Subject: Remote controlled mower for steep banks

Hello,

We supply contractors who cut road embankments, dams and orchard slopes. Their people still walk those banks with brush cutters, and we want them off the slope. Please design a remote controlled tracked lawn mower that runs on petrol, which every depot stocks. We expect to sell 600 a year, as a middle-priced machine.

It should cut 991 mm wide in one pass and work on slopes up to 45 degrees. Most work is across the slope, with short climbs straight up. On level ground it should reach at least 4.5 km/h. The operator must be able to set the cutting height from the transmitter, at least from 30 to 130 mm. We need at least 13 litres of fuel on board. If someone presses stop, or the radio link is lost, the blade and tracks must stop and the machine must stay where it is on the slope.

It travels on a small trailer and passes under low branches, so keep it within 1,550 mm wide, 1,400 mm long and 700 mm high. Two light ramps carry it, so it may weigh no more than 300 kg dry. The electrics must be 24 V to suit the chargers our customers own. Blade tips may not exceed 96.5 m/s, the usual limit for rotary mowers.

Expect wet grass, rain, dust, hidden stones and rough ground. Wearing parts should come off with ordinary spanners.

A farm machinery fabricator will build it. There is money for welding jigs and simple foundry patterns, but none for moulds or press tools made for a single part.

Regards,
Purchasing, slope care equipment

# The design

## What a 45 degree bank asks

I calculate with 275 kg: about 264 kg dry, summed by group and still to be weighed, plus 11 kg of petrol. Along a 45 degree slope that pulls with 275 × 9.81 × 0.707 = 1,910 N. The machine must climb against this, hold against it, and not rear up. The blade needs most of the engine, and its tip speed is capped.

## Where the cut goes, and what drives what

| Choice | Taken | Rejected, and why |
|---|---|---|
| Deck | between the tracks | ahead of them: 1,206 deck + about 950 track = 2,150 mm, against 1,400 allowed |
| Track drive | electric gearmotors, fed by a generator and batteries | hydrostatic: an oil circuit, a cooler and separate parking brakes. Batteries alone: 24 V × 32 Ah = 768 Wh, or at most 19 minutes at the 2.4 kW that the motors draw |
| Blade drive | belts, 100 to 165 mm | blade on the crankshaft: 3,000 rpm × 991 mm gives 156 m/s |
| Height setting | four linked cranks | a screw at each corner: four drives to keep in step |

The engine rides on the deck, so belt centres stay fixed while the deck moves. Controls and tank sit at the rear.

The traction batteries go under the bonnet. The centre of mass is then estimated at y 481, z 288. The rear idler is at y 150, so the machine tips backward at atan(331/288) = 49 degrees. With those 19 kg in the rear box, the centre moves back about 52 mm and the angle falls to 44 degrees, which fails.

## Tracks that climb and hold

Each sprocket has 11 teeth at 60 mm pitch, a pitch radius of 105 mm. Each side has a 1 kW motor with a 22:1 reducer.

- Speed: 136 rpm × 0.66 m = 90 m/min, or 5.4 km/h.
- Rated torque: 3.18 N m × 22 × 0.9 = 63 N m; peak 126.
- Parked at 45 degrees: 1,910 N × 0.105 / 2 = 100 N m a side. The spring brake gives 8 × 22 = 176.
- Climbing at 45 degrees: about 108 N m with rolling resistance, so only on peak torque.

The reducer's own bearings carry the sprocket. A 4.76 mm plate inside the 3.04 mm wall spreads its pull. Idlers and rollers turn on pairs of 6204 bearings. Studs push the idlers along slots to tension the track.

## A deck that stays level while it rises

Four 150 mm crank arms and two tie rods form parallelograms. A swing of 51 degrees gives 130 mm of lift. The deck with engine is about 103 kg, so it needs 103 × 9.81 × 0.15 = 152 N m. Two 1,500 N push rods act on 115 mm levers. At the highest cut the lever is shortest, 102 mm, which still gives 305 N m. The screws lock themselves.

The deck floats 2 mm to each side before its nylon glides meet the walls, and the front cranks float 1.5 mm, to absorb weld errors. Shims take up the side play at the rear cranks and tie rods. The glides take the side load on a slope.

## A blade that meets stones

The belts turn the rotor at 1,818 rpm, a tip speed of 94 m/s. Torque is 32 × 1.65 = 53 N m. Two knives swing back when they strike. Each is about 0.52 kg with its centre some 395 mm out, and pulls with 0.52 × 0.395 × 190² = 7,400 N. An 18 mm spigot in the carrier takes this, so the M10 bolt sees no shear.

The front flaps hang 74 mm below the deck rim. Folded inward they reach about 69 mm at knife height, and the knives pass 74 mm away. An electromagnetic clutch brakes the rotor when released. Strikes on knives and spindle, and stones thrown past the flaps, are to be tested.

## What a fabricator makes at 600 a year

| Pieces | Material | Process and what it asks |
|---|---|---|
| Walls, track beams, deck plate, pedestal | S235 | laser, with folds where needed; stock gauges and inside radii |
| Box, bonnet, tank, trays, guards | DC01 | laser and brake; rear panel on the turret with standard louvre tools |
| Cross tubes, rails, shelves, stringers | S235 tube | sawn square; closed tubes vented for welding |
| Cranks, tie rods, hangers, gussets, carrier | S355 | laser; bush seats reamed |
| Idlers, rollers, housing, rotor pulley | cast iron | sand cast with draft, then turned |
| Sprockets | ductile iron | teeth as cast; hub turned and broached |
| Axles, pivot posts, pins, spindle | C45 | turned |
| Knives | 450 HB wear steel | laser, cranked, ground |
| Skirts | rubber belting | cut flat, curved by the deck |

Engine, gearmotors, tracks, alternator, clutch, push rods, bearings, belts, batteries and controllers are bought.

## Power, stop and cables

The 28 V, 90 A alternator gives 2.5 kW; both track motors at rated load deliver 1.8 kW but draw 2 × 24 × 50 = 2.4 kW, and the controls 0.2 kW more, so the batteries then add about 0.1 kW. Two 12 V batteries in series cover the peaks through 200 A and 150 A fuses. The stop button cuts the supply of contactor, clutch, lift relays and track brakes, so no software is involved. The brakes bite even if the motors are generating downhill. The receiver has a failsafe output for a lost link. This and the transmitter's stop act through the board's processor, so a separate watchdog relay must be added before release.

Cables leave the box through glands. Those to batteries, lamps and push rods follow the side rails; the motor cables arc straight to the motors. The deck harness and fuel hose hang in loops for the lift. On a side slope the tank's low end feeds: each end has a pick-up that shuts when dry, and a roll-over vent.

## Build and service order

1. Weld and coat frame, tank, bonnet, lift yoke and deck.
2. Fit tank, wheels, gearmotors and sprockets, then cranks and push rods; slip on the tracks.
3. Build the deck complete with engine, belts and rotor.
4. Lower the frame over the deck and screw in four link pins.
5. Fit batteries, electrics, rear panel and bonnet.

Knives come off with one bolt each. Two jack bolts tighten the rotor belts.

## Against the brief

| Target | Verdict |
|---|---|
| Cut 991 mm | met: the knife tips sweep 991 mm |
| Work at 45 degrees | short climbs met by calculation, 126 N m peak against 108. Rated torque climbs about 22 degrees; 45 only briefly on peak. Across the slope, met by calculation: it tips over the lower track's middle at about atan(618/299) = 64 degrees. How long the motors and controllers stand peak torque, grip and engine lubrication at 45 to be tested |
| Hold at 45 degrees | met by calculation, 176 against 100 N m; grip to be tested |
| 4.5 km/h | met, 5.4 |
| Cut height 30 to 130 mm | range met, 20 to 150; a switch on the transmitter is to set it, and a 10-channel transmitter of the receiver's make is to come in the box, but isn't in the model yet |
| 13 litres | met, about 15 |
| Stop and lost link | partly missed: stop circuit provided, but the watchdog relay for a lost link and the transmitter's stop is still missing, and a stop while driving straight down 45 degrees could lift the uphill end; failsafe, blade stopping time and stops on a 45 degree slope to be tested |
| 1,550 × 1,400 × 700 mm | met: 1,388 × 1,234 × 633, over bolts, skirts and fuel key; the longer tracks against rearing must stay within the 1,400 |
| 300 kg dry | met by estimate, about 264; to be weighed |
| 24 V | partly missed: met for traction, controls and charging; the engine starter has its own 12 V battery, which a 24 V charger can't fill. May it stay, as the engine charges it? |
| Tip speed 96.5 m/s | met at 3,000 rpm, 94; the limit is reached at about 3,070 rpm, so the governor is set and sealed at 3,000 rpm unloaded, at some cost in power; its unloaded speed is to be tested |
| Rain and dust | to be tested: the louvred box is drained, but it is not sealed |
| Ordinary spanners | partly missed: met for knives, skirts, belts, tracks and sprockets; bearings need circlip pliers and a press, lift bushes a press. May whole wheels, spindle units, rear cranks and lift yokes be the spares? |
| 600 a year, no moulds or press tools | no moulds or press tools: met, by the processes above; 600 a year: not shown, hours to be worked out |
| Middle price | not costed; parts and labour to be priced |

The specification states 1,388 × 1,234 × 633 mm and 264 kg, as the pieces come out. The nominal 1,321 × 1,118 × 686 mm and 230 kg would hide 34 kg from whoever chooses the ramps. The longer tracks against rearing will bring the length to at least 1,158 + 40 + 100 = 1,298 mm and add some mass; the length is corrected with them, and the mass once the machine is weighed.

Weak spots, all still open:

- The rearing margin is 4 degrees at rest and about 3 at the highest cut. A full-torque start straight up 45 degrees would use it up, so the controllers are set to take at least 3 s between rest and full speed: 275 × 1.5 / 3 = 138 N on top of the 1,910 acts like a slope of 47 degrees. The spring brakes can't ramp: if the tracks grip well, a stop while backing down such a slope could also lift the front, and a stop while driving down it nose first could lift the rear. Full brakes pull with 2 × 176 / 0.105 = 3,350 N, while 1,910 N presses the tracks to the ground. At the highest cut the centre of mass is at about y 485, z 299, so the idlers must stand 299 × 3,350 / 1,910 = 524 mm from it. The rear ones stand 335 mm away, the front ones 418. Before release both must move outward, on longer beams and tracks, to about y -40 and y 1,010, and somewhat further for the friction in the reducers, until both ends stay down in a full brake stop at the highest cut. The track would then wrap only 58 degrees of the sprocket instead of 90, less than two teeth, so the sprocket's place, the rollers and the beams' overhang have to be worked out with it. The model doesn't have this change yet: its idlers are still at y 150 and y 903, on the shorter beams and tracks. The length allowed leaves 1,400 − 1,234 = 166 mm behind the skirts for this; turning on the longer tracks is to be tested.
- Full charging takes an estimated 14 of the crankshaft's 32 N m from the blade. If the other 18 fail the test in wet grass, charging must be limited while mowing.
- At a 30 mm cut the deck sides clear the ground by only 18 mm and will scrape on rough banks. They need skids, unless the buyer agrees to cut higher there.
- The tracks run outside the cut and press down some uncut grass. The buyer must be asked whether that may stay.

design.py (build123d, millimetres) builds the pieces and their assembly, and ends with product, the parts list, where each made piece names the folder of its shop programs. Its other words: bodies: what moves as one, the first standing still; joins: how the copies of a body hold; joints: a tree, each at 0 in the pose drawn; loops: pins that close a linkage; couples: gears, screws, belts and cables; rolls: how it runs on the floor; cables: drawn only; order: each copy with the way it comes from, and how far; show: about six seconds of the product at work; along: threaded on before the wire is fixed; yearly: how many are made in a year; spec: the ratings, loads, sizes and flows of such a product; drives: what moves each axis; tools: tool points with their payload; unit: two parts of one bought reducer or screw. Part 1 of 4:

FILE: design.py
"""Remote controlled tracked slope mower, 991 mm cut. x runs to its right, y forward from the rear face, z up from the floor."""

from functools import cache
from math import acos, asin, atan2, ceil, cos, degrees, dist, pi, radians, sin, sqrt, tan

from build123d import *


# The cut edges of steel blanks are broken 0.2 to 0.5 by brush, before bending, welding and coating
# Sheet gauges, and the inside radius that each takes on the brake
GA22, GA18, GA16, GA14, GA13, GA12, GA11, GA10 = 0.76, 1.21, 1.52, 1.9, 2.28, 2.66, 3.04, 3.42
PLATE_5, PLATE_6, PLATE_8, PLATE_10 = 4.76, 6.35, 7.94, 9.53
BEND_R = {GA18: 1.3, GA16: 2, GA14: 2, GA12: 3.2, GA11: 3.2, GA10: 3.5, PLATE_6: 20}
CLEAR = {3: 3.4, 4: 4.5, 5: 5.5, 6: 6.6, 8: 9, 10: 11, 12: 13.5}  # clearance holes, ISO 273
PITCH = {3: 0.5, 4: 0.7, 5: 0.8, 6: 1, 8: 1.25, 10: 1.5, 12: 1.75}
LEAD_IN, RELIEF = 0.8, {8: 1.5, 10: 2.5}  # chamfers of bores, and the width of a thread's relief
CLINCH_HOLE, BUSH_BORE = 8.7, 12.2  # for a self-clinching M6 nut, and in what an M12 bolt centres

# Body
HALF, TOP, BOX_FLOOR = 525, 560, 310
INNER = HALF - GA11
BOX_DEEP, BOX_LID, APRON_Z = 100, 105, 223
BULKHEAD_FRONT = BOX_DEEP + GA14
WALL_REAR, WALL_FOOT, WALL_STEP, WALL_CHIN = 90, 130, 850, 250
BONNET_Y, BONNET_R, BONNET_SWEEP, NOSE_Y, NOSE_FOOT, RIB_DEEP = 660, 700, 33, 1060, 300, 27
BONNET_BOLT_IN, BONNET_BOLT_ANGLES, NOSE_BOLT_Z = 17, (1.5, 13, 28), (392, 315)
BONNET_HALF, LEDGE, LEDGE_X, LEDGE_DROP = INNER - 0.5, (60, 20), 400, 1.5  # the bonnet has play between the walls, and lies on two ledges and the front tube
MESH_SLOT, MESH_PITCH = (45, 3), (48, 6)  # slots for the fine mesh behind the bonnet's windows
WALL_SEAM = (0.6, 0.3)  # width and depth; the box's end and the wall are one blank, and their seam is engraved
BOX_DRAINS, BOX_DRAIN_D = (980, 70), 8  # one in each corner of the box's floor
SIDE_WINDOW = [(400, 450, 3), (610, 450, 3), (610, 518, 55), (400, 518, 3)]
NOSE_WINDOW = [(720, 325, 12), (975, 325, 12), (1015, 345, 12), (1015, 410, 20), (900, 470, 300), (782, 508, 6), (782, 465, 15), (720, 440, 12)]
SIGHT_HOLE, TOW_HOLE = (535, 422), (985, 275)
FAN_AT, FAN_SIDE, FAN_DEEP, FAN_PITCH, FAN_FLANGE, VENT_SLOTS = (58, 430), 80, 25, 71.5, 4, 16  # the usual 80 mm fan
SOCKET_AT, SOCKET_D = (58, 515), 16  # GX16 charging socket
TUBE, TUBE_WALL, FLAT_TUBE, RAIL, RAIL_WALL = 40, 2, 20, 25, 1.5
MIDDLE_TUBE_Y, FRONT_TUBE_AT = 741, (1025, NOSE_FOOT - TUBE / 2)
LAMP_X, LAMP_Z, LAMP_STUDS = 290, 368, 80

# Rear panel
OPENING_W, OPENING_H, PANEL_GAP, PANEL_Y, PANEL_Z = 1000, 210, 1.5, 4, 435
PANEL_SCREW_X, PANEL_SCREW_Z, TAB_W = 455, 94, 30
LOUVRE_L, LOUVRE_W, LOUVRE_H, LOUVRE_PITCH, LOUVRES, LOUVRE_X, LOUVRE_Z = 100, 11, 6.5, 18.5, 7, (-319, -135), 4
CONTROL_X, CONTROL_UP, CONTROL_DOWN, BUTTON_HOLE = (200, 305, 410), 55, -47, 22.3
ROCKER_HOLE, METER_HOLE, LABEL, LABEL_DROP = (14, 31), (58.5, 28.5), (40, 23), (33, 40)

# Tracks and their wheels
TRACK_X, TRACK_W, LINK, LINKS = 618, 150, 60, 37
TREAD, CARCASS, RAIL_IN, HORN = 20, 6, 10, 30  # from the cord line: lug tops, the carcass's faces, the wheels' path, horn tips
IDLER_D, ROLLER_D, RIM_W, HUB_D, HUB_W, WEB_T, RIM_T, RIM_ROUND = 140, 110, 24, 64, 38, 10, 12, 4
IDLER_Z, ROLLER_Z = TREAD + RAIL_IN + IDLER_D / 2, TREAD + RAIL_IN + ROLLER_D / 2
REAR_IDLER_Y, ROLLER_Y = 150, (410, 635)
SPROCKET_AT, TEETH, SPROCKET_W, SPROCKET_HUB_D, SPROCKET_HUB_W, SPROCKET_SHOULDER, DRAFT = (260, 321), 11, 18, 50, 44, 10.5, 2
SPROCKET_R = TEETH * LINK / (2 * pi)
BEAM_W, BEAM_TOP, BEAM_FOOT, BEAM_ENDS, WHEEL_SLOT, IDLER_GAP, AXLE_SLOT = 94, 135, 65, (105, 940), 44, 145, 40
AXLE_L, AXLE_D, COLLAR_D, AXLE_THREAD = BEAM_W - 2 * GA10, 20, 26, 25
WHEEL_BEARING, SPINDLE_BEARING = (20, 47, 14), (30, 62, 16)  # 6204 and 6206
WHEEL_GROOVE, SPINDLE_GROOVE = (49.5, 1.85), (65, 2.15)  # DIN 472
WHEEL_FIT, AXLE_FIT, HOUSING_FIT, SPINDLE_FIT = -0.02, -0.03, -0.01, 0.01  # bearing seats: N7, g6 once plated, K7, k6
SPACER_L = AXLE_L / 2 - WHEEL_BEARING[2]
SHELF_Y, SHELF_W, SHELF_H = (130, 845), 60, 30  # a box that takes the beam's twist to the gussets
GUSSET_Y, GUSSET_H, GUSSET_TOP = (137, MIDDLE_TUBE_Y), 40, 4  # each opposite a cross tube, and low enough for a sagging track
BLOCK, BLOCK_L, BLOCK_EYE, BLOCK_HOLE, BLOCK_THREAD, LUG_FROM_AXLE, LUG, STUD_L = 20, 36, 11, 10.5, 12, 85, (24, 36), 100
DRIVE_SHAFT, DRIVE_NOSE, DRIVE_BOLT_R, DRIVE_CLOCK, DRIVE_RATIO = 25, 70, 80, 22, 22
MOTOR_PLATE_D, MOTOR_PLATE_FLAT, DRIVE_FACE = 230, 104, INNER - PLATE_5  # it spreads the sprocket's pull over the wall; the rear hanger passes its flat
KEY_W, KEY_H, KEY_SUNK, KEYWAY_TOP = 8, 7, 4, 15.8  # DIN 6885 on a 25 mm shaft
END_WASHER_D = 36

# Lift
CUT_LOW, CUT_HIGH, CUT_NOW = 20, 150, 120
PIVOT_Y, PIVOT_Z, ARM, PUSH_R, TIE_R, YOKE_AT, YOKE_D, YOKE_WALL = (535, 935), 290, 150, 115, 150, (38, 128), 27, 2.5
SWING = degrees(asin((CUT_HIGH - CUT_LOW) / 2 / ARM))
LIFT_ANGLE = -degrees(asin((CUT_NOW - (CUT_HIGH + CUT_LOW) / 2) / ARM))
PIVOT_BUSH, PIN_BUSH, PLAY = (20, 23, 30, 1.5), (12, 14, 20, 1), 0.5  # bore, outside, flange, its thickness
DECK_HALF, DECK_FLOAT, CRANK_FLOAT = 508, 2.5, 1.5  # the floats, to each side, take up the weldments' errors in width
PIVOT_SHIM, PIN_SHIM = (20.1, 28, CRANK_FLOAT - PLAY), (13, 20, DECK_FLOAT - PLAY)  # they fill the floats of the rear cranks and tie rods
CRANK_OUT = DECK_HALF - DECK_FLOAT - PIN_BUSH[3]
CRANK_IN = CRANK_OUT - PLATE_10
POST_BASE, POST_JOURNAL = INNER - CRANK_OUT - PIVOT_BUSH[3] - CRANK_FLOAT, PLATE_10 + PIVOT_BUSH[3] + 2 * CRANK_FLOAT
LINK_PIN = (12, DECK_HALF - CRANK_IN + DECK_FLOAT, 8, 9.5)  # shoulder and its length, thread and its length
PIN_HEAD, PIN_HEAD_H, HANGER_W = 17, 7, 40
GLIDE, GLIDE_UP = (22, 2.4, 8, 9), 62  # head and its height, thread and its length; above the deck
PUSH_ROD_AT, PUSH_ROD_IN, PUSH_ROD_EYE = (680, 383), 205, 20  # its end switches give the lowest and the highest cut
STUD_D, STUD_HOLE, STUD_COLLAR, STUD_TAIL, EYE_THREAD, EYE_TAIL = 10, 10.3, 5, 13.5, 8, 11.5  # the push rods' studs
STUD_SHOULDER = STUD_COLLAR + PUSH_ROD_EYE + 2 * PLAY
POST_PLATE, POST_PLATE_EYE, POST_FACE = (80, 125), (35, 26), INNER - PLATE_6  # its hole from the front and top edges; it spreads the push rod's moment over the wall, below the tie rod
PUSH_POST_D, PUSH_POST_FOOT, PUSH_POST_L = 22, (50, 8), POST_FACE - CRANK_IN
PUSH_ROD_X = CRANK_IN - STUD_COLLAR - PLAY - PUSH_ROD_EYE / 2

# Deck; heights count from its top
DECK_TOP, DECK_Y, DECK_L, BOW_R, DECK_SIDE, DECK_RIM = 186, 541, 1206, 1110, 78, 32
BOW_HALF, SKIRT_T, SKIRT_H, FLAP_SLIT, STRIP_H, SKIRT_BOLT_Z, SKIRT_PITCH, STRIP_BOLTS = 26.9, 5, 106, 2.5, 28, -15, 50, 7
STRIP_R = BOW_R + SKIRT_T
SKIRT_STEP = degrees(SKIRT_PITCH / (STRIP_R + GA13))
STRIP_HALF = STRIP_BOLTS * SKIRT_STEP / 2 - 0.04
SKIRT_ANGLES = [SKIRT_STEP * k for k in range(-10, 11)]
ROTOR_Y, ENGINE_Y = 574, 407
BELT_TRAVEL = 22  # the pedestal slides this far forward to take the rotor's belts, and this far back to tighten them
RIB_MITRE, STRINGER_X, DRAIN_AT, DRAIN_D, DRAIN_FOOT = 10, 70, (199, -62), 22, 70  # the oil drain ends over a pan that is stood on the deck
CUT_D, KNIFE_R, KNIFE_W, KNIFE_EDGE, KNIFE_BEVEL, KNIFE_LAND, CARRIER_W = 991, 325, 60, 75, 25, 0.5, 90
KNIFE_CRANK, KNIFE_ROOT, KNIFE_RAMP = 9, 44, 11  # the edge is cranked down below its pivot: how far, from where, at what angle
KNIFE_Z = CUT_NOW - DECK_TOP
KNIFE_BUSH, KNIFE_SPIGOT = (24, 36, 4, PLATE_6 + 0.5), (18, 9)  # journal, the head's flats, its height, the journal's length; the seat in the carrier and its length
CARRIER_Z = KNIFE_Z + KNIFE_CRANK + KNIFE_BUSH[3] - 0.2
SPINDLE_Z = CARRIER_Z + PLATE_10
SPINDLE_FLANGE, SPINDLE_SPIGOT, SPINDLE_BOLT_R, SPINDLE_SHOULDER, SPINDLE_TOP = (84, 10), (30, 5), 30, 38, 60
SPINDLE_KEY, DRIVE_KEY_L, CRANK_KEY_AT = (41, 32), 32, (68, 76)  # a key's middle and its length
BEARING_Z, HOUSING_D, HOUSING_FLANGE, HOUSING_BOLT_R, HOUSING_ENDS = (-26, 5), 76, (114, 12), 48, (-29, 27)
ROTOR_PD, CLUTCH_PD, BELT_Z, PULLEY_Z = 165, 100, 29, (12.5, 45.5)
DYNAMO_PD, DYNAMO_DRIVE_PD, DYNAMO_BELT_Z, DYNAMO_PULLEY_W = 63, 112, 102, 16
GENERATOR_AT, GENERATOR_EARS, GENERATOR_TRAVEL = (-279, 432), 82, 18  # in the open, on a bracket of the pedestal, where it slides to either side for its belt
BRACKET_HALF, BRACKET_REACH, BRACKET_DEEP, BRACKET_TONGUE, BRACKET_OPENING = 70, 120, 50, (24, 120), 72
BRACKET_BOLTS, UNDER_GUARD = ((-80, -32), (80, -32)), (2, 32)  # x and z in its flanges; the guard's gap to bracket and pedestal, and its lips
BELT_WINDOW = (421, 104, 84, 15)  # in the pedestal's left wall: its middle, its length, its sill, and how far it runs into the roof
SPA, SPZ, GROOVE_ANGLES, GROOVE_PITCH = (11, 2.75, 11, 118), (8.5, 2, 9, 80), (34, 38), 15  # ISO 4183: datum width, height above it, depth below it, and the largest pulley that has the narrower angle
CRANK_D, CRANK_KEY, CRANK_KEYWAY, CRANK_BOLT, ENGINE_BOLT = 25.4, 6.35, 15.9, 11.11, 90  # 1 inch crankshaft, 7/16-20 end thread, bolts on a 254 circle
PEDESTAL_HALF, PEDESTAL_FOOT, PEDESTAL_H, PEDESTAL_Y, PEDESTAL_BOLT_Y = 155, 30, 119, (215, 685), (305, 535, 650)
GENERATOR_Z = PEDESTAL_H + GA12
JACK_LUG, JACK_EYE, JACK_BOLT_L = 28, (12 + GA11, 12), 100  # the lug's side, and its hole from two edges
JACK_Y = (PEDESTAL_Y[0] - BELT_TRAVEL - 10, PEDESTAL_Y[0] + 35)  # the lugs on the deck, and those on the pedestal
CLUTCH_FOOT, CLUTCH_SEAT = 14, 24  # a belt passes under the clutch, whose bolt is sunk in its pulley
GUARD_Z, GUARD_LAP, GUARD_BOLT, CLUTCH_STAY_Z = (7, 117), 30, (14, 60), 82
GUARD_SLOT, GUARD_SLOT_Z, GUARD_PITCH, GUARD_SLOTS = (7, 64), 72, 16, 17  # air for clutch and belts
STAY_PIN, STAY_THREAD = (12, 22, 45), 15  # its diameter, the length of its hexagon, its whole length
FORK_PRONG, FORK_FLOAT, FORK_END_FLOAT = 8, 1.5, 4  # the clutch's field floats on that pin
LEAD_HOLE_AT = (125, 292)

# Batteries: under the bonnet, where they hold the nose down on a climb
BATTERY, BATTERY_X, BATTERY_Z = (267, 77, 162), (-230, 230), 228  # their trays are welded to the middle tube by the rear lip and both end lips
STARTER_BATTERY, STARTER_Y = (150, 69, 130), 833  # on the deck, over its front rib
BATTERY_PLAY, TRAY_LIP, TRAY_TONGUE, STRAP_W, STRAP_FOOT, STRAP_STUD = 0.5, 28, 80, 50, 26, 15
BATTERY_PAD, PAD_SQUEEZED = (STRAP_W, 56, 6), 4
POST_IN, POST_D, POST_H, POST_THREAD = 22, 14, 8, 6

# Tank
TANK_HALF, TANK_DEEP, TANK_Z, TANK_EAR, TANK_STUD_Z = 430, 84, (323, 545), 446, (350, 505)
FILLER_AT, FILLER_D, FILLER_H, OUTLET_AT, OUTLET_D, OUTLET_H, TAP_THREAD = (-317, 146), 48, 26, (400, 162), 24, 22, 14
FILLER_BORE, FILLER_SPIGOT, FILLER_RELIEF = 40, 3, (8, 12)
TAP_SEAL, TAP_SPIGOT = (14.2, 20, 1.5), 16  # DIN 7603
PICK_UP, NIPPLE_Z, NIPPLE_L, FUEL_BORE = (11, 40), (14, 28), 26, 5.5  # across a slope the low end feeds, and the high end's pick-up shuts
VENT_AT, VENT_D = (405, 125), 20  # across a slope the high end breathes, and the low end's valve shuts
AERIAL_AT, AERIAL = (-400, 160), (30, 10)  # outside the steel box, on the tank

# Inside the rear box, on the bulkhead: x and z
CONTROLLER, CONTROLLER_X, CONTROLLER_Z, CONTROLLER_STUDS = (90, 146, 40), (165, 265), 425, 164
CONTROLLER_POSTS, CONTROLLER_GLAND = ((-30, 65), (-30, 45)), (28, 22)  # plus and minus; across and above the bulkhead
CONTACTOR_AT, FUSE_AT, GEAR_STUDS, RECEIVER_AT = (70, 520), (-110, 520), 66, (-480, 370)
BOARD_AT, BOARD, BOARD_HOLES, BOARD_CORNER, BOARD_T, STANDOFF = (398, 415), (160, 120), (150, 110), 3, 1.6, 10
HIGH_GLAND, MID_GLAND, LOW_GLAND, CHARGE_GLAND, GLAND_D, GLAND_BORE = (463, 538), (484, 494), (498, 333), (-484, 430), 25, 17  # M25 x 1.5
DECK_GROMMET, GROMMET_LIP = (20, 15, 3, 25), 2  # hole, bore, panel, flange
CLIP, CLIP_LOOP, CLIP_Y, NOSE_CLIPS = (20, 20, 3), (17, 9), (240, 420, 570), ((-400, 415), (-150, 335), (150, 335))
TUBE_CLIP_X, TUBE_CLIP_Y = (-330, 0, 330), MIDDLE_TUBE_Y + 6
PLUGS = {  # on the control board: x, upper (1) or lower edge, series, poles; two are alike only where a swap does no harm
    "supply": (-31, 1, "VH", 2), "contactor": (-46, 1, "Micro-Fit", 3), "fault lamp": (-60, 1, "XH", 2), "left push rod": (-16, 1, "Micro-Fit", 2),
    "lamps": (16, 1, "XH", 2), "light switch": (30, 1, "PH", 2), "meter": (44, 1, "XH", 2), "fan": (58, 1, "XH", 2),
    "left controller": (-60, -1, "XH", 4), "right controller": (-44, -1, "XH", 4), "receiver": (-29, -1, "XH", 3), "start": (-15, -1, "PH", 3),
    "stop": (11, -1, "VH", 3), "power": (26, -1, "VH", 4), "engine": (47, -1, "VH", 6), "right push rod": (65, -1, "Micro-Fit", 2)}
PEG_D, PEG_IN = 3, 5.2  # the hole for the peg of a Micro-Fit 43650 header, and how far from the board's edge

SIDES = (1, -1)  # right, left
UP, DOWN = (Align.CENTER, Align.CENTER, Align.MIN), (Align.CENTER, Align.CENTER, Align.MAX)
CUT = Mode.SUBTRACT


def outline(*points):
    """A closed outline; a third number rounds that corner."""
    with BuildSketch() as sketch:
        Polygon(*[p[:2] for p in points], align=None)
        for p in points:
            if len(p) > 2:
                fillet(sketch.vertices().sort_by_distance((*p[:2], 0))[0], p[2])
    return sketch.sketch


def folded(t, *points):
    """The section of a folded sheet: the points run along one face, and the metal lies to their left."""
    ways = [(Vector(b) - Vector(a)).normalized() for a, b in zip(points, points[1:])]
    near, far = [], []
    for p, a, b in zip(points, ways[:1] + ways, ways + ways[-1:]):
        q = Vector(p) + Vector(-a.Y - b.Y, a.X + b.X) * (t / (1 + a.dot(b)))
        turn = a.cross(b).Z
        near.append((*p, BEND_R[t] + t * (turn > 0)) if turn else p)
        far.append((q.X, q.Y, BEND_R[t] + t * (turn < 0)) if turn else (q.X, q.Y))
    return outline(*near, *far[::-1])


def wrapped(wheels, out=0):
    """The area inside a belt that runs anticlockwise round wheels (x, y, radius), grown by out."""
    leave = normals(wheels)
    on = lambda wheel, a: (wheel[0] + (wheel[2] + out) * cos(a), wheel[1] + (wheel[2] + out) * sin(a))
    with BuildSketch() as sketch:
        with BuildLine():
            for k, wheel in enumerate(wheels):
                a, b = leave[k - 1], leave[k]
                ThreePointArc(on(wheel, a), on(wheel, a + (b - a) % (2 * pi) / 2), on(wheel, b))
                Line(on(wheel, b), on(wheels[(k + 1) % len(wheels)], b))
        make_face()
    return sketch.sketch


def normals(wheels):
    """The outward direction of the straight run that leaves each wheel."""
    return [atan2(b[1] - a[1], b[0] - a[0]) - acos((a[2] - b[2]) / dist(a[:2], b[:2])) for a, b in zip(wheels, wheels[1:] + wheels[:1])]


def runs(wheels):
    """For each wheel: the angle at which the belt meets it, the length on it, and the straight length after it."""
    leave = normals(wheels)
    return [(leave[k - 1], a[2] * ((leave[k] - leave[k - 1]) % (2 * pi)), sqrt(dist(a[:2], b[:2]) ** 2 - (a[2] - b[2]) ** 2))
            for k, (a, b) in enumerate(zip(wheels, wheels[1:] + wheels[:1]))]


def track_wheels(front):
    return [(*SPROCKET_AT, SPROCKET_R), (REAR_IDLER_Y, IDLER_Z, IDLER_D / 2 + RAIL_IN), (front, IDLER_Z, IDLER_D / 2 + RAIL_IN)]


def taut(front=900):
    """Where the front idler stands when the track is tight."""
    for _ in range(12):
        front += (LINKS * LINK - sum(arc + run for _, arc, run in runs(track_wheels(front)))) / 2
    return front


FRONT_IDLER_Y = taut()
CORD = track_wheels(FRONT_IDLER_Y)


def on_track(s):
    """The place s along the cord line: x across, z outward."""
    for (y, z, r), (a, arc, run) in zip(CORD, runs(CORD)):
        if s <= arc + run:
            a, past = a + min(s, arc) / r, max(s - arc, 0)
            return Plane((0, y + r * cos(a) - past * sin(a), z + r * sin(a) + past * cos(a)), x_dir=(1, 0, 0), z_dir=(0, cos(a), sin(a))).location
        s -= arc + run


def polar(r, angle, centre=(0, 0)):
    return centre[0] + r * cos(radians(angle)), centre[1] + r * sin(radians(angle))


def swung(pivot, point, angle=LIFT_ANGLE):
    """Where a point of a lift crank lies, in y and z."""
    v = Vector(point).rotate(Axis.Z, angle)
    return pivot + v.X, PIVOT_Z + v.Y


def square(side, centre=(0, 0), other=None):
    return [(centre[0] + i * side / 2, centre[1] + k * (other or side) / 2) for i in SIDES for k in SIDES]


HANGER_Y = [swung(y, (-ARM, 0))[0] for y in PIVOT_Y]
HANGER_H = swung(0, (-ARM, 0))[1] - DECK_TOP
DRIVE_BOLTS = [polar(DRIVE_BOLT_R, 90 * k - DRIVE_CLOCK) for k in range(4)]
BONNET_CENTRE = (BONNET_Y, TOP - BONNET_R)
BONNET_BOLTS = [*(polar(BONNET_R - BONNET_BOLT_IN, 90 - a, BONNET_CENTRE) for a in BONNET_BOLT_ANGLES), *((NOSE_Y - BONNET_BOLT_IN, z) for z in NOSE_BOLT_Z)]
PANEL_SCREWS = [(i * PANEL_SCREW_X, k * PANEL_SCREW_Z) for k in SIDES for i in (-1, 0, 1)]
PANEL_BUTTONS = [*((x, CONTROL_DOWN) for x in CONTROL_X), (CONTROL_X[0], CONTROL_UP)]
BOX_STUDS = [*((x, CONTROLLER_Z + k * CONTROLLER_STUDS / 2) for x in CONTROLLER_X for k in SIDES),
             *((x + k * GEAR_STUDS / 2, z) for x, z in (CONTACTOR_AT, FUSE_AT) for k in SIDES)]
TANK_STUDS = [(s * TANK_EAR, z) for s in SIDES for z in TANK_STUD_Z]
BOARD_SCREWS = [(i * BOARD_HOLES[0] / 2, k * BOARD_HOLES[1] / 2) for i in (-1, 0, 1) for k in SIDES]
BOARD_POSTS = [(BOARD_AT[0] + x, BOARD_AT[1] + z) for x, z in BOARD_SCREWS]
GLANDS = [*((s * x, z) for s in SIDES for x, z in (HIGH_GLAND, MID_GLAND)), LOW_GLAND, CHARGE_GLAND]
PEDESTAL_BOLTS = [(s * (PEDESTAL_HALF + PEDESTAL_FOOT * 0.6), y) for s in SIDES for y in PEDESTAL_BOLT_Y]
GUARD_BOLTS = [(PEDESTAL_Y[0] + GUARD_BOLT[0], GUARD_BOLT[1]), (PEDESTAL_Y[1] - GUARD_BOLT[0], GUARD_BOLT[1])]
HOUSING_BOLTS = [polar(HOUSING_BOLT_R, 45 + 90 * k) for k in range(4)]
SPINDLE_BOLTS = [polar(SPINDLE_BOLT_R, 45 + 90 * k) for k in range(4)]
FORWARD = Plane(origin=(0, 0, 0), x_dir=(1, 0, 0), z_dir=(0, -1, 0))  # sketches in x and z


# Frame

def bonnet_edge(inset, corner, foot):
    """The line of bonnet and nose, in y and z, inset from their outside."""
    end = polar(BONNET_R - inset, 90 - BONNET_SWEEP, BONNET_CENTRE)
    knee = (NOSE_Y - inset, end[1] - (NOSE_Y - inset - end[0]) * tan(radians(BONNET_SWEEP)))
    with BuildLine() as edge:
        RadiusArc((BONNET_Y, TOP - inset), end, BONNET_R - inset)
        FilletPolyline(end, knee, (NOSE_Y - inset, foot), radius=corner)
    return edge.line


def bonnet_band(outer, inner, outer_r, inner_r):
    with BuildSketch() as band:
        with BuildLine():
            add([bonnet_edge(outer, outer_r, NOSE_FOOT), bonnet_edge(inner, inner_r, NOSE_FOOT)])
            Line((BONNET_Y, TOP - outer), (BONNET_Y, TOP - inner))
            Line((NOSE_Y - outer, NOSE_FOOT), (NOSE_Y - inner, NOSE_FOOT))
        make_face()
    return band.sketch


def side_wall(side):
    corner = BEND_R[GA14] + GA14
    with BuildPart() as wall:
        with BuildSketch(Plane.YZ) as plan:
            with BuildLine():
                add(bonnet_edge(0, BEND_R[GA18] + GA18, NOSE_FOOT))
                Polyline((NOSE_Y, NOSE_FOOT), (NOSE_Y, WALL_CHIN), (WALL_STEP, WALL_CHIN), (WALL_STEP, WALL_FOOT), (WALL_REAR + 15, WALL_FOOT), (WALL_REAR, APRON_Z),
                         (WALL_REAR, BOX_FLOOR), (0, BOX_FLOOR), (0, TOP), (BONNET_Y, TOP))
            make_face()
            for y, z, r in ((NOSE_Y, WALL_CHIN, 20), (WALL_STEP, WALL_CHIN, 30), (WALL_REAR + 15, WALL_FOOT, 12), (WALL_REAR, BOX_FLOOR, 75), (0, BOX_FLOOR, corner), (0, TOP, corner)):
                fillet(plan.vertices().sort_by_distance((y, z, 0))[0], r)
            add([outline(*SIDE_WINDOW), outline(*NOSE_WINDOW)], mode=CUT)
            with Locations(FAN_AT), PolarLocations(0, VENT_SLOTS):
                add(outline((16, -1.5), (37, -4), (37, 4), (16, 1.5)), mode=CUT)
            holes = [(square(FAN_PITCH, FAN_AT), CLEAR[4]), (BONNET_BOLTS, CLEAR[6]), ([SPROCKET_AT], DRIVE_NOSE + 0.5), ([SIGHT_HOLE, TOW_HOLE], 20),
                     ([(SPROCKET_AT[0] + y, SPROCKET_AT[1] + z) for y, z in DRIVE_BOLTS], CLEAR[8]), ([(y, PIVOT_Z) for y in PIVOT_Y], 12.3), ([PUSH_ROD_AT], STUD_HOLE)]
            for points, d in holes + [([SOCKET_AT], SOCKET_D + 0.3)] * (side < 0):
                with Locations(*points):
                    Circle(d / 2, mode=CUT)
        extrude(amount=GA11 / 2, both=True)
        with Locations((side * GA11 / 2, BOX_LID, BOX_FLOOR)):
            Box(2 * WALL_SEAM[1], WALL_SEAM[0], TOP - BOX_FLOOR, align=UP, mode=CUT)
    return wall.part


@cache
def make_right_wall():
    return side_wall(1)


@cache
def make_left_wall():
    return side_wall(-1)


@cache
def make_box_shell():
    with BuildPart() as shell:
        extrude(Plane.YZ * folded(GA14, (BOX_LID, TOP - PANEL_Z), (0, TOP - PANEL_Z), (0, BOX_FLOOR - PANEL_Z), (BOX_DEEP, BOX_FLOOR - PANEL_Z)), amount=INNER, both=True)
        with BuildSketch(FORWARD):
            RectangleRounded(OPENING_W, OPENING_H, 2)
        extrude(amount=-GA14, mode=CUT)
        with Locations((0, BOX_DEEP / 2, BOX_FLOOR - PANEL_Z)), GridLocations(*BOX_DRAINS, 2, 2):
            Cylinder(BOX_DRAIN_D / 2, GA14, align=UP, mode=CUT)
    return shell.part


@cache
def make_bulkhead():
    with BuildPart() as bulkhead:
        with BuildSketch(FORWARD):
            add(outline((-INNER, APRON_Z), (INNER, APRON_Z), (INNER, TOP - GA14), (-INNER, TOP - GA14)))
            for points, d in ((BOX_STUDS, 5), (TANK_STUDS, 6), (BOARD_POSTS, 4.2), (GLANDS, GLAND_D + 0.2)):
                with Locations(*points):
                    Circle(d / 2, mode=CUT)
        extrude(amount=-GA14)
    return bulkhead.part


@cache
def make_panel_tab():
    foot = TOP - GA14 - PANEL_Z - PANEL_SCREW_Z
    with BuildPart() as tab:
        extrude(outline((-TAB_W / 2, -11, 5), (TAB_W / 2, -11, 5), (TAB_W / 2, foot), (-TAB_W / 2, foot)), amount=PLATE_6, dir=(0, 0, -1))
        Hole(3)
    return tab.part


def box_tube(w, h, wall, length):
    with BuildPart() as tube:
        with BuildSketch(Plane.YZ):
            RectangleRounded(w, h, 1.5 * wall)
            RectangleRounded(w - 2 * wall, h - 2 * wall, 0.5 * wall, mode=CUT)
        extrude(amount=length / 2, both=True)
        with Locations((0, 0, -h / 2)):
            Cylinder(2.5, 2 * wall, mode=CUT)  # vent
    return tube.part


@cache
def make_cross_tube():
    return box_tube(TUBE, TUBE, RAIL_WALL, 2 * INNER)


@cache
def make_top_rail():
    return box_tube(TUBE, FLAT_TUBE, RAIL_WALL, 2 * (INNER - RAIL))


@cache
def make_side_rail():
    return box_tube(RAIL, RAIL, RAIL_WALL, BONNET_Y - BOX_LID)


@cache
def make_track_beam():
    rear, front = BEAM_ENDS
    neck = BEAM_TOP - GA10 - BEND_R[GA10] - 2
    with BuildPart() as beam:
        extrude(FORWARD.offset(-rear) * folded(GA10, (BEAM_W / 2, BEAM_FOOT), (BEAM_W / 2, BEAM_TOP), (-BEAM_W / 2, BEAM_TOP), (-BEAM_W / 2, BEAM_FOOT)), amount=front - rear, dir=(0, 1, 0))
        with BuildSketch(Plane.YZ):
            add(outline((rear, BEAM_FOOT, 30), (front, BEAM_FOOT, 30), (front, neck, 30), (front - 45, neck), (front - 45, BEAM_TOP + 1), (rear + 45, BEAM_TOP + 1), (rear + 45, neck), (rear, neck, 30)))
            with Locations((REAR_IDLER_Y + 5, IDLER_Z), (front - 50, IDLER_Z)):
                SlotCenterToCenter(AXLE_SLOT, CLEAR[10], mode=CUT)
            with Locations(*[(y, ROLLER_Z) for y in ROLLER_Y]):
                Circle(10.3 / 2, mode=CUT)
        extrude(amount=BEAM_W, both=True, mode=Mode.INTERSECT)
        with BuildSketch(Plane.XY.offset(BEAM_TOP)):
            with Locations((0, rear), (0, front)):
                SlotOverall(2 * IDLER_GAP, WHEEL_SLOT, rotation=90)
            with Locations(*[(0, y) for y in ROLLER_Y]):
                SlotOverall(120, WHEEL_SLOT, rotation=90)
        extrude(amount=-GA10, mode=CUT)
    return beam.part


@cache
def make_beam_shelf():
    return box_tube(SHELF_W, SHELF_H, TUBE_WALL, SHELF_Y[1] - SHELF_Y[0])


@cache
def make_gusset_pad():
    """It takes the gusset's moment up to the cross tube, and is thin where the track passes."""
    w, high = TUBE / 2, APRON_Z + TUBE - BEAM_TOP - SHELF_H
    with BuildPart() as pad:
        extrude(Plane.YZ * outline((-w, 0), (w, 0), (w, high, 12), (-w, high, 12)), amount=PLATE_8 / 2, both=True)
    return pad.part


@cache
def make_gusset():
    foot = SHELF_W - 2 * TUBE_WALL - PLATE_8
    with BuildPart() as gusset:
        extrude(FORWARD * outline((0, 0), (foot, 0), (foot, 6), (GUSSET_TOP, GUSSET_H), (0, GUSSET_H)), amount=PLATE_10 / 2, both=True)
    return gusset.part


@cache
def make_motor_plate():
    with BuildPart() as plate:
        with BuildSketch(Plane.YZ):
            Circle(MOTOR_PLATE_D / 2)
            with Locations((MOTOR_PLATE_FLAT, 0)):
                Rectangle(MOTOR_PLATE_D, MOTOR_PLATE_D, align=(Align.MIN, Align.CENTER), mode=CUT)
            Circle(DRIVE_NOSE / 2 + 0.25, mode=CUT)
            with Locations(*DRIVE_BOLTS):
                Circle(CLEAR[8] / 2, mode=CUT)
        extrude(amount=PLATE_5 / 2, both=True)
    return plate.part


@cache
def make_post_plate():
    with BuildPart() as plate:
        with BuildSketch(Plane.YZ):
            with Locations(POST_PLATE_EYE):
                RectangleRounded(*POST_PLATE, 12, align=(Align.MAX, Align.MAX))
            Circle(STUD_HOLE / 2, mode=CUT)
        extrude(amount=PLATE_6 / 2, both=True)
    return plate.part


@cache
def make_bonnet_ledge():
    w, deep = LEDGE[0] / 2, LEDGE[1]
    with BuildPart() as ledge:
        extrude(outline((-w, 0), (w, 0), (w, deep, 6), (-w, deep, 6)), amount=GA11, dir=(0, 0, -1))
    return ledge.part


@cache
def make_tension_lug():
    with BuildPart() as lug:
        with BuildSketch():
            add(outline((-BLOCK / 2, -LUG[1] / 2), (LUG[0] - BLOCK / 2, -LUG[1] / 2, 6), (LUG[0] - BLOCK / 2, LUG[1] / 2, 6), (-BLOCK / 2, LUG[1] / 2)))
            Circle(CLEAR[8] / 2, mode=CUT)
        extrude(amount=PLATE_6 / 2, both=True)
    return lug.part


# Covers

def louvre_hood():
    """The wedge that a louvre's hood encloses; it opens toward -y."""
    l, w, h = LOUVRE_L / 2, LOUVRE_W / 2, LOUVRE_H
    with BuildPart() as hood:
        extrude(Plane.YZ * outline((-w, 0), (w, 0), (-w, h)), amount=l, both=True)
        extrude(FORWARD * outline((-l, 0), (l, 0), (l - h, h), (h - l, h)), amount=w, both=True, mode=Mode.INTERSECT)
    return hood.part


LOUVRE_AT = [(x, LOUVRE_Z + LOUVRE_PITCH * (k - (LOUVRES - 1) / 2)) for x in LOUVRE_X for k in range(LOUVRES)]
PANEL = (OPENING_W - 2 * PANEL_GAP, OPENING_H - 2 * PANEL_GAP)


@cache
def make_rear_panel():
    with BuildPart() as panel:
        with BuildSketch():
            Rectangle(*PANEL)
            for points, d in ((PANEL_SCREWS, CLEAR[6]), (PANEL_BUTTONS, BUTTON_HOLE)):
                with Locations(*points):
                    Circle(d / 2, mode=CUT)
            for x, size in zip(CONTROL_X[1:], (ROCKER_HOLE, METER_HOLE)):
                with Locations((x, CONTROL_UP)):
                    Rectangle(*size, mode=CUT)
        extrude(amount=GA16)
        with Locations(*[(x, y, GA16) for x, y in LOUVRE_AT]):
            add(louvre_hood())
        with Locations(*LOUVRE_AT):
            add(louvre_hood(), mode=CUT)
    return panel.part


# The bonnet's windows: how far down the bonnet each has its middle, and its outline in x and down the bonnet
BONNET_PAIRS = [(74, [(120, -19, 12), (260, -19, 12), (260, 19, 12), (120, 19, 12)]), (127, [(120, -19, 12), (260, -19, 12), (260, 19, 12), (120, 19, 12)]),
                (181, [(165, -19, 8), (260, -19, 12), (260, 19, 12), (128, 19, 3)]), (284, [(110, -46, 14), (252, -46, 14), (245, 10, 60), (222, 46, 10), (110, 46, 14)])]
BONNET_WINDOWS = [*((s, [(side * p[0], *p[1:]) for p in points]) for s, points in BONNET_PAIRS for side in SIDES),
                  (181, [(-112, -19, 6), (112, -19, 6), (85, 19, 8), (-85, 19, 8)]), (362, [(-140, 28, 2), (0, -45, 230), (140, 28, 2)])]
LINER_HALF, LINER_SWEEP = 280, (3, 32.9)


def on_bonnet(down, centre=(0, 0)):
    """The plane that touches the bonnet's curve this far from its top."""
    angle = 90 - degrees(down / BONNET_R)
    return Plane((0, *polar(BONNET_R, angle, centre)), x_dir=(1, 0, 0), z_dir=(0, *polar(1, angle)))


@cache
def make_bonnet():
    with BuildPart() as bonnet:
        extrude(Plane.YZ * bonnet_band(0, GA18, BEND_R[GA18] + GA18, BEND_R[GA18]), amount=BONNET_HALF, both=True)
        for down, points in BONNET_WINDOWS:
            extrude(on_bonnet(down, BONNET_CENTRE) * outline(*points), amount=6, both=True, mode=CUT)
        with BuildSketch(FORWARD.offset(-NOSE_Y)):
            with Locations(*[(s * LAMP_X + k * LAMP_STUDS / 2, LAMP_Z) for s in SIDES for k in SIDES]):
                Circle(CLEAR[6] / 2)
            with Locations(*[(s * LAMP_X, LAMP_Z) for s in SIDES]):
                Circle(6)  # lamp lead
        extrude(amount=GA18, mode=CUT)
    return bonnet.part


def bow(r, t, start, end):
    """Part of a ring about the origin, t thick outside radius r."""
    with BuildSketch() as sketch:
        with BuildLine():
            inner, outer = CenterArc((0, 0), r, start, end - start), CenterArc((0, 0), r + t, start, end - start)
            Line(inner @ 0, outer @ 0)
            Line(inner @ 1, outer @ 1)
        make_face()
    return sketch.sketch


def mesh_slots(down, points):
    """The places of the slots behind one window."""
    box = outline(*points).bounding_box()
    middle, columns, rows = box.center(), ceil(box.size.X / MESH_PITCH[0]), ceil(box.size.Y / MESH_PITCH[1])
    return [on_bonnet(down + middle.Y + MESH_PITCH[1] * (k - (rows - 1) / 2)).location * Pos(middle.X + MESH_PITCH[0] * (i - (columns - 1) / 2), 0) for i in range(columns) for k in range(rows)]


@cache
def make_bonnet_liner():
    slots = [slot for window in BONNET_WINDOWS for slot in mesh_slots(*window)]
    with BuildPart() as liner:
        extrude(Plane.YZ * bow(BONNET_R - GA18 - GA22, GA22, 90 - LINER_SWEEP[1], 90 - LINER_SWEEP[0]), amount=LINER_HALF, both=True)
        with Locations(*slots):
            Box(*MESH_SLOT, 2 * (GA18 + GA22), align=DOWN, mode=CUT)
    return liner.part


@cache
def make_bonnet_rib():
    with BuildPart() as rib:
        with BuildSketch(Plane.YZ):  # the tie rod's end swings below it
            add(bonnet_band(GA18, RIB_DEEP, BEND_R[GA18], 4))
            with Locations(*BONNET_BOLTS):
                Circle(CLINCH_HOLE / 2, mode=CUT)
        extrude(amount=GA11 / 2, both=True)
    return rib.part


# Tank

@cache
def make_tank_wrap():
    with BuildPart() as wrap:
        extrude(Plane.YZ * folded(GA18, (GA16, TANK_Z[0]), (TANK_DEEP, TANK_Z[0]), (TANK_DEEP, TANK_Z[1]), (GA16, TANK_Z[1])), amount=TANK_HALF, both=True)
        for (x, y), z, d, sides in ((FILLER_AT, TANK_Z[1], FILLER_D, [1]), (OUTLET_AT, TANK_Z[0], OUTLET_D - 4, SIDES), (VENT_AT, TANK_Z[1], VENT_D, SIDES)):
            with Locations(*[(s * x, y - BULKHEAD_FRONT, z) for s in sides]):
                Cylinder(d / 2 + 0.15, 4 * GA18, mode=CUT)
    return wrap.part


@cache
def make_tank_back():
    with BuildPart() as back:
        with BuildSketch(FORWARD):
            with Locations((0, sum(TANK_Z) / 2)):
                Rectangle(2 * TANK_HALF, TANK_Z[1] - TANK_Z[0])
            with Locations(*[(0, z) for z in TANK_STUD_Z]):
                RectangleRounded(2 * TANK_EAR + 24, 30, 8)  # ears
            with Locations(*TANK_STUDS):
                Circle(CLEAR[6] / 2, mode=CUT)
        extrude(amount=-GA16)
    return back.part


@cache
def make_tank_end():
    low, high, front, r = TANK_Z[0] + GA18, TANK_Z[1] - GA18, TANK_DEEP - GA18, BEND_R[GA18]
    with BuildPart() as end:
        extrude(Plane.YZ * outline((GA16, low), (front, low, r), (front, high, r), (GA16, high)), amount=GA18 / 2, both=True)
    return end.part


@cache
def make_filler_neck():
    r, bore, (collar, start) = FILLER_D / 2, FILLER_BORE / 2, FILLER_RELIEF
    with BuildPart() as neck:
        revolve(Plane.XZ * outline((bore, -FILLER_SPIGOT), (r, -FILLER_SPIGOT), (r, 0), (r + 3, 0), (r + 3, collar), (r - 1.5, collar), (r - 1.5, start), (r, start),
                                   (r, FILLER_H - 1.5), (r - 1.5, FILLER_H), (bore, FILLER_H)), Axis.Z)
    return neck.part


@cache
def make_outlet_boss():
    r = OUTLET_D / 2
    with BuildPart() as boss:
        revolve(Plane.XZ * outline((TAP_THREAD / 2, -GA18), (r - 2, -GA18), (r - 2, 0), (r, 0), (r, OUTLET_H), (TAP_THREAD / 2, OUTLET_H)), Axis.Z)
    return boss.part


# Running gear

def wheel_blank(d, stock=0):
    """A wheel as cast, with stock on the faces that are turned."""
    r, rim, hub = d / 2 + stock, RIM_W / 2 + stock, HUB_W / 2 + stock
    half = [(0, hub), (HUB_D / 2, hub), (HUB_D / 2 + 1, WEB_T / 2, 3), (d / 2 - RIM_T - 1, WEB_T / 2, 3), (d / 2 - RIM_T, rim), (r, rim)]
    parting = [(r + rim * tan(radians(DRAFT)), 0)] if stock else []
    with BuildPart() as blank:
        revolve(Plane.XZ * outline(*half, *parting, *[(p[0], -p[1], *p[2:]) for p in half[::-1]]), Axis.Z)
    return blank.part


def wheel(d):
    seat, width = WHEEL_BEARING[1] + WHEEL_FIT, WHEEL_BEARING[2]
    with BuildPart() as part:
        add(wheel_blank(d))
        fillet(part.edges().filter_by(GeomType.CIRCLE).filter_by(lambda e: abs(e.radius - d / 2) < 0.01), RIM_ROUND)
        revolve(Plane.XZ * outline((0, -HUB_W / 2), (seat / 2 - 3, -HUB_W / 2), (seat / 2 - 3, -width), (seat / 2, -width), (seat / 2, width), (WHEEL_GROOVE[0] / 2, width),
                                   (WHEEL_GROOVE[0] / 2, width + WHEEL_GROOVE[1]), (seat / 2, width + WHEEL_GROOVE[1]), (seat / 2, HUB_W / 2 - LEAD_IN), (seat / 2 + LEAD_IN, HUB_W / 2), (0, HUB_W / 2)), Axis.Z, mode=CUT)
    return part.part


@cache
def make_idler():
    return wheel(IDLER_D)


@cache
def make_roller():
    return wheel(ROLLER_D)


@cache
def make_axle():
    end, collar, r = AXLE_L / 2, -WHEEL_BEARING[2], (AXLE_D + AXLE_FIT) / 2
    with BuildPart() as axle:
        revolve(Plane.XZ * outline((0, -end), (COLLAR_D / 2 - 0.5, -end), (COLLAR_D / 2, 0.5 - end), (COLLAR_D / 2, collar), (r, collar), (r, end - 1), (r - 1, end), (0, end)), Axis.Z)
        for side in SIDES:
            with Locations(Plane((0, 0, side * end), z_dir=(0, 0, side))):
                Cylinder(5, AXLE_THREAD, align=DOWN, mode=CUT)
                Cylinder(4.25, AXLE_THREAD + 5, align=DOWN, mode=CUT)
    return axle.part


def sleeve(outer, bore, length):
    with BuildPart() as part:
        Cylinder(outer / 2, length, align=UP)
        Hole(bore / 2)
        chamfer(part.edges().filter_by(GeomType.CIRCLE), 0.3)
    return part.part


@cache
def make_axle_spacer():
    return sleeve(COLLAR_D, AXLE_D + 0.2, SPACER_L)


@cache
def make_tension_block():
    with BuildPart() as block:
        with Locations((BLOCK_L / 2 - BLOCK_EYE, 0, 0)):
            Box(BLOCK_L, BLOCK, BLOCK, align=UP)
        Hole(BLOCK_HOLE / 2)
        with Locations(Plane((BLOCK_L - BLOCK_EYE, 0, BLOCK / 2), z_dir=(1, 0, 0))):
            Cylinder(4, BLOCK_THREAD, align=DOWN, mode=CUT)
            Cylinder(3.4, BLOCK_THREAD + 4, align=DOWN, mode=CUT)
    return block.part


def sprocket_blank(stock=0):
    """The sprocket as cast, with stock on the hub's faces."""
    root, tip = SPROCKET_R - RAIL_IN, SPROCKET_R + 3
    with BuildPart() as blank:
        for side in SIDES:
            sections = []
            for z in (0, SPROCKET_W / 2):
                less = z * tan(radians(DRAFT))
                with BuildSketch(Plane.XY.offset(side * z), mode=Mode.PRIVATE) as section:
                    Circle(root - less)
                    with PolarLocations(0, TEETH):
                        add(outline((root - 4, less - 14.5), (tip - less, less - 7, 4), (tip - less, 7 - less, 4), (root - 4, 14.5 - less)))
                sections.append(section.sketch.face())
            loft(sections, ruled=True)
            hub, web, r = side * (SPROCKET_HUB_W / 2 + stock), side * SPROCKET_W / 2, SPROCKET_HUB_D / 2 + 2
            revolve(Plane.XZ * outline((0, 0), (r + 6, 0), (r + 6, web), (r + 0.5, web, 3), (r, hub), (0, hub)), Axis.Z)
        for side in SIDES:
            with PolarLocations(58, 5), Locations(Plane(origin=(0, 0, 0), z_dir=(0, 0, side))):
                Cone(22, 22 + SPROCKET_W / 2 * tan(radians(DRAFT)), SPROCKET_W / 2, align=UP, mode=CUT)
    return blank.part


def keyed_bore(d, width, top, low, high):
    """What is cut from a hub between two heights: the bore with its lead-ins, and the keyway."""
    r = d / 2
    with BuildPart() as bore:
        revolve(Plane.XZ * outline((0, low), (r + LEAD_IN, low), (r, low + LEAD_IN), (r, high - LEAD_IN), (r + LEAD_IN, high), (0, high)), Axis.Z)
        with Locations((0, 0, low)):
            Box(top, width, high - low, align=(Align.MIN, Align.CENTER, Align.MIN))
    return bore.part


@cache
def make_sprocket():
    with BuildPart() as sprocket:
        add(sprocket_blank())
        for side in SIDES:
            with BuildSketch(Plane.XY.offset(side * SPROCKET_SHOULDER)):
                Circle(SPROCKET_HUB_D)
                Circle(SPROCKET_HUB_D / 2, mode=CUT)
            extrude(amount=side * SPROCKET_HUB_W / 2, mode=CUT)
        add(keyed_bore(DRIVE_SHAFT, KEY_W, KEYWAY_TOP, -SPROCKET_HUB_W / 2, SPROCKET_HUB_W / 2), mode=CUT)
    return sprocket.part


@cache
def make_end_washer():
    with BuildPart() as washer:
        with BuildSketch():
            Circle(END_WASHER_D / 2)
            Circle(CLEAR[10] / 2, mode=CUT)
        extrude(amount=PLATE_6)
    return washer.part


# Lift

def crank(yoke):
    with BuildPart() as plate:
        with BuildSketch(Plane.YZ) as plan:
            add(wrapped([(0, 0, 24), (-ARM, 0, 17)]))
            add(wrapped([(0, 0, 24), (0, TIE_R, 16)]))
            fillet(plan.vertices().sort_by_distance((-24, 24, 0))[0], 20)
            if yoke:
                add(wrapped([(8, 50, 10), (*YOKE_AT, 23), (4, TIE_R - 4, 10)]))
            holes = [((0, 0), PIVOT_BUSH[1]), ((-ARM, 0), PIN_BUSH[1]), ((0, TIE_R), PIN_BUSH[1])]
            for point, d in holes + [((0, PUSH_R), STUD_HOLE), (YOKE_AT, YOKE_D + 0.3)] * yoke:
                with Locations(point):
                    Circle(d / 2, mode=CUT)
        extrude(amount=PLATE_10 / 2, both=True)
    return plate.part


@cache
def make_front_crank():
    return crank(True)


@cache
def make_rear_crank():
    return crank(False)


@cache
def make_yoke_tube():
    with BuildPart() as tube:
        with BuildSketch(Plane.YZ):
            Circle(YOKE_D / 2)
            Circle(YOKE_D / 2 - YOKE_WALL, mode=CUT)
        extrude(amount=CRANK_OUT, both=True)
    return tube.part


@cache
def make_tie_rod():
    half = (PIVOT_Y[1] - PIVOT_Y[0]) / 2
    with BuildPart() as rod:
        with BuildSketch(Plane.YZ):
            SlotCenterToCenter(2 * half, 22)
            with Locations((-half, 0), (half, 0)):
                Circle(LINK_PIN[2] / 2, mode=CUT)
        extrude(amount=PLATE_10 / 2, both=True)
    return rod.part


@cache
def make_pivot_post():
    r, end = PIVOT_BUSH[0] / 2 - 0.03, POST_BASE + POST_JOURNAL
    with BuildPart() as post:
        revolve(Plane.XZ * outline((BUSH_BORE / 2, 0), (17.5, 0), (17.5, POST_BASE), (r, POST_BASE), (r, end - 0.6), (r - 0.6, end), (BUSH_BORE / 2, end)), Axis.Z)
    return post.part


@cache
def make_push_rod_post():
    bore, r, foot, t = STUD_HOLE / 2, PUSH_POST_D / 2, PUSH_POST_FOOT[0] / 2, PUSH_POST_FOOT[1]
    with BuildPart() as post:  # the wide foot spreads the push over its plate
        revolve(Plane.XZ * outline((bore, 0), (foot, 0), (foot, t - 1), (foot - 1, t), (r, t, 2), (r, PUSH_POST_L - 0.5), (r - 0.5, PUSH_POST_L), (bore, PUSH_POST_L)), Axis.Z)
    return post.part


def threaded_end(d, start, end):
    """The half section of a thread with its relief, from a shoulder to the axis."""
    way, core = (1 if end > start else -1), d / 2 - 0.75 * PITCH[d]
    return [(core, start), (core, start + way * RELIEF[d]), (d / 2, start + way * RELIEF[d]), (d / 2, end - way), (d / 2 - 1, end), (0, end)]


@cache
def make_link_pin():
    """The shoulder ends at z = 0, and the thread goes on below it."""
    d, length, thread, thread_l = LINK_PIN
    r = d / 2 - 0.03
    with BuildPart() as pin:
        revolve(Plane.XZ * outline((0, length), (r, length), (r, 0.3), (r - 0.3, 0), *threaded_end(thread, 0, -thread_l)), Axis.Z)
        with BuildSketch(Plane.XY.offset(length)):
            RegularPolygon(PIN_HEAD / 2, 6, major_radius=False)
        extrude(amount=PIN_HEAD_H)
    return pin.part


def stud_shank(grip):
    """The plain part of a stud's shank; the thread begins inside what it clamps."""
    return grip - RELIEF[STUD_D] - 2

def eye_stud(grip):
    """The collar's face lies at z = 0: below it the shank is clamped by a nut, above it the push rod's eye turns."""
    r = STUD_D / 2 - 0.03
    with BuildPart() as stud:
        revolve(Plane.XZ * outline(*threaded_end(STUD_D, -stud_shank(grip), -grip - STUD_TAIL)[::-1], (STUD_D / 2, -stud_shank(grip)), (STUD_D / 2, 0), (r, STUD_COLLAR), (r, STUD_SHOULDER),
                                   *threaded_end(EYE_THREAD, STUD_SHOULDER, STUD_SHOULDER + EYE_TAIL)), Axis.Z)
        with BuildSketch():
            RegularPolygon(PIN_HEAD / 2, 6, major_radius=False)
        extrude(amount=STUD_COLLAR)
    return stud.part


STUD_GRIP = {"Crank stud": PLATE_10, "Post stud": PUSH_POST_L + PLATE_6 + GA11}


@cache
def make_crank_stud():
    return eye_stud(STUD_GRIP["Crank stud"])


@cache
def make_post_stud():
    return eye_stud(STUD_GRIP["Post stud"])


# Deck

def radial(angle, r, z):
    """A place on the deck's bow, with z outward."""
    return Rot(0, 0, angle) * Plane((0, -r, z), x_dir=(1, 0, 0), z_dir=(0, -1, 0)).location


@cache
def make_deck_plate():
    flat = DECK_HALF - GA12 - BEND_R[GA12]
    side = DECK_L / 2 - BOW_R + sqrt(BOW_R ** 2 - flat ** 2)
    with BuildPart() as deck:
        extrude(FORWARD * folded(GA12, (DECK_HALF, -DECK_SIDE), (DECK_HALF, 0), (-DECK_HALF, 0), (-DECK_HALF, -DECK_SIDE)), amount=side, both=True)
        with BuildSketch():
            for k in SIDES:
                with BuildLine():
                    ThreePointArc((-flat, k * side), (0, k * DECK_L / 2), (flat, k * side))
                    Line((-flat, k * side), (flat, k * side))
                make_face()
        extrude(amount=GA12, dir=(0, 0, -1))
        with BuildSketch(Plane.XY.shift_origin((0, -DECK_Y, 0))):
            with Locations((0, ROTOR_Y)):
                Circle(HOUSING_D / 2 + 0.25)
                with Locations(*HOUSING_BOLTS):
                    Circle(CLEAR[8] / 2)
            with Locations(*PEDESTAL_BOLTS):
                Circle(WELD_PILOT[0] / 2)
        extrude(amount=-GA12, mode=CUT)
    return deck.part


@cache
def make_deck_rim():
    with BuildPart() as rim:
        extrude(Plane.XY.offset(-GA12) * bow(BOW_R - GA12, GA12, -90 - BOW_HALF, BOW_HALF - 90), amount=DECK_RIM - GA12, dir=(0, 0, -1))
        with Locations(*[radial(a, BOW_R, SKIRT_BOLT_Z) for a in SKIRT_ANGLES]):
            Cylinder(CLEAR[6] / 2, 4 * GA12, mode=CUT)
    return rim.part


@cache
def make_deck_rib():
    """Its ends are mitred to clear the deck's bends, and are welded to the deck's sides."""
    low, h = DECK_HALF - GA12, FLAT_TUBE / 2
    high = low - FLAT_TUBE * tan(radians(RIB_MITRE))
    with BuildPart() as rib:
        add(box_tube(TUBE, FLAT_TUBE, RAIL_WALL, 2 * low))
        extrude(FORWARD * outline((-low, -h), (low, -h), (high, h), (-high, h)), amount=TUBE, both=True, mode=Mode.INTERSECT)
    return rib.part


@cache
def make_deck_stringer():
    return box_tube(TUBE, FLAT_TUBE, RAIL_WALL, PIVOT_Y[1] - PIVOT_Y[0] - TUBE)  # beside the spindle


@cache
def make_hanger():
    w = HANGER_W / 2
    with BuildPart() as hanger:
        with BuildSketch(Plane.YZ):
            add(outline((-w, -HANGER_H - 50, 4), (w, -HANGER_H - 50, 4), (w, -HANGER_H), (15, 0), (-15, 0), (-w, -HANGER_H)))
            Circle(15)
            with Locations((0, 0), (0, GLIDE_UP - HANGER_H)):
                Circle(LINK_PIN[2] / 2, mode=CUT)
        extrude(amount=PLATE_10 / 2, both=True)
    return hanger.part


@cache
def make_skirt():
    slit_top = SKIRT_BOLT_Z - STRIP_H / 2 - 4
    with BuildPart() as skirt:
        extrude(bow(BOW_R, SKIRT_T, -90 - BOW_HALF, BOW_HALF - 90), amount=SKIRT_H, dir=(0, 0, -1))
        with Locations(*[radial(a, BOW_R, SKIRT_BOLT_Z) for a in SKIRT_ANGLES]):
            Cylinder(CLEAR[6] / 2, 4 * SKIRT_T, mode=CUT)
        with BuildSketch(*[Plane(radial(a + SKIRT_STEP / 2, BOW_R, -SKIRT_H)) for a in SKIRT_ANGLES[:-1]]):
            SlotOverall(2 * (SKIRT_H + slit_top), FLAP_SLIT, rotation=90)
        extrude(amount=2 * SKIRT_T, both=True, mode=CUT)
    return skirt.part


@cache
def make_clamp_strip():
    with BuildPart() as strip:
        extrude(Plane.XY.offset(SKIRT_BOLT_Z) * bow(STRIP_R, GA13, -90 - STRIP_HALF, STRIP_HALF - 90), amount=STRIP_H / 2, both=True)
        with Locations(*[radial(a, STRIP_R, SKIRT_BOLT_Z) for a in SKIRT_ANGLES[STRIP_BOLTS:-STRIP_BOLTS]]):
            Cylinder(CLEAR[6] / 2, 4 * GA13, mode=CUT)
    return strip.part


def hat(t, half, high, foot):
    return folded(t, (-half - foot, 0), (t - half, 0), (t - half, high - t), (half - t, high - t), (half - t, 0), (half + foot, 0))


@cache
def make_pedestal():
    window_y, window_l, sill, roof = BELT_WINDOW
    with BuildPart() as pedestal:
        extrude(FORWARD.offset(-PEDESTAL_Y[0]) * hat(GA11, PEDESTAL_HALF, PEDESTAL_H, PEDESTAL_FOOT), amount=PEDESTAL_Y[1] - PEDESTAL_Y[0], dir=(0, 1, 0))
        with BuildSketch():
            for points, d in (([(0, ENGINE_Y)], 150), (square(2 * ENGINE_BOLT, (0, ENGINE_Y)), CLEAR[10]), ([LEAD_HOLE_AT], DECK_GROMMET[0] + 0.2)):
                with Locations(*points):
                    Circle(d / 2)
            with Locations(*PEDESTAL_BOLTS):
                SlotCenterToCenter(2 * BELT_TRAVEL, CLEAR[8], rotation=90)
        extrude(amount=PEDESTAL_H, mode=CUT)
        with BuildSketch(Plane.YZ):
            with Locations(*GUARD_BOLTS):
                Circle(CLINCH_HOLE / 2)
        extrude(amount=PEDESTAL_HALF, both=True, mode=CUT)
        with BuildSketch(Plane.YZ):
            with Locations((ENGINE_Y, CLUTCH_STAY_Z)):
                Circle(CLEAR[8] / 2)
        extrude(amount=PEDESTAL_HALF, mode=CUT)
        with BuildSketch(Plane.YZ.offset(-PEDESTAL_HALF)):
            with Locations((window_y, PEDESTAL_H)):
                RectangleRounded(window_l, 2 * (PEDESTAL_H - sill), 8)
        extrude(amount=roof, mode=CUT)
    return pedestal.part


@cache
def make_jack_lug():
    """It stands in the pedestal's corner on one edge, and on the deck on the other."""
    x, y = JACK_EYE
    with BuildPart() as lug:
        with BuildSketch():
            add(outline((-x, -y, 5), (JACK_LUG - x, -y), (JACK_LUG - x, JACK_LUG - y, 5), (-x, JACK_LUG - y)))
            Circle(CLEAR[8] / 2, mode=CUT)
        extrude(amount=PLATE_6 / 2, both=True)
    return lug.part


@cache
def make_generator_bracket():
    """The generator's axis is its origin. Its flanges meet the pedestal's wall and guard the belt, and its tongue lies on the roof."""
    wall, half, corner = -GENERATOR_AT[0] - PEDESTAL_HALF, BRACKET_HALF, BEND_R[GA12] + 2 * GA12
    with BuildPart() as bracket:
        extrude(Plane.YZ.offset(wall) * folded(GA12, (half, -BRACKET_DEEP), (half, 0), (-half, 0), (-half, -BRACKET_DEEP)), amount=wall + BRACKET_REACH - corner, dir=(-1, 0, 0))
        extrude(FORWARD * folded(GA12, (0, 0), (-BRACKET_REACH, 0), (-BRACKET_REACH, -BRACKET_DEEP)), amount=half - corner, both=True)
        with Locations((wall, 0, 0)):
            Box(*BRACKET_TONGUE, GA12, align=(Align.MIN, Align.CENTER, Align.MAX))
        with BuildSketch():
            SlotCenterToCenter(2 * GENERATOR_TRAVEL, BRACKET_OPENING)
            with Locations(*[(s * GENERATOR_EARS, 0) for s in SIDES]):
                SlotCenterToCenter(2 * GENERATOR_TRAVEL, CLEAR[8])
        extrude(amount=-GA12, mode=CUT)
        with BuildSketch(FORWARD):
            with Locations(*BRACKET_BOLTS):
                Circle(CLINCH_HOLE / 2)
        extrude(amount=half, both=True, mode=CUT)
    return bracket.part
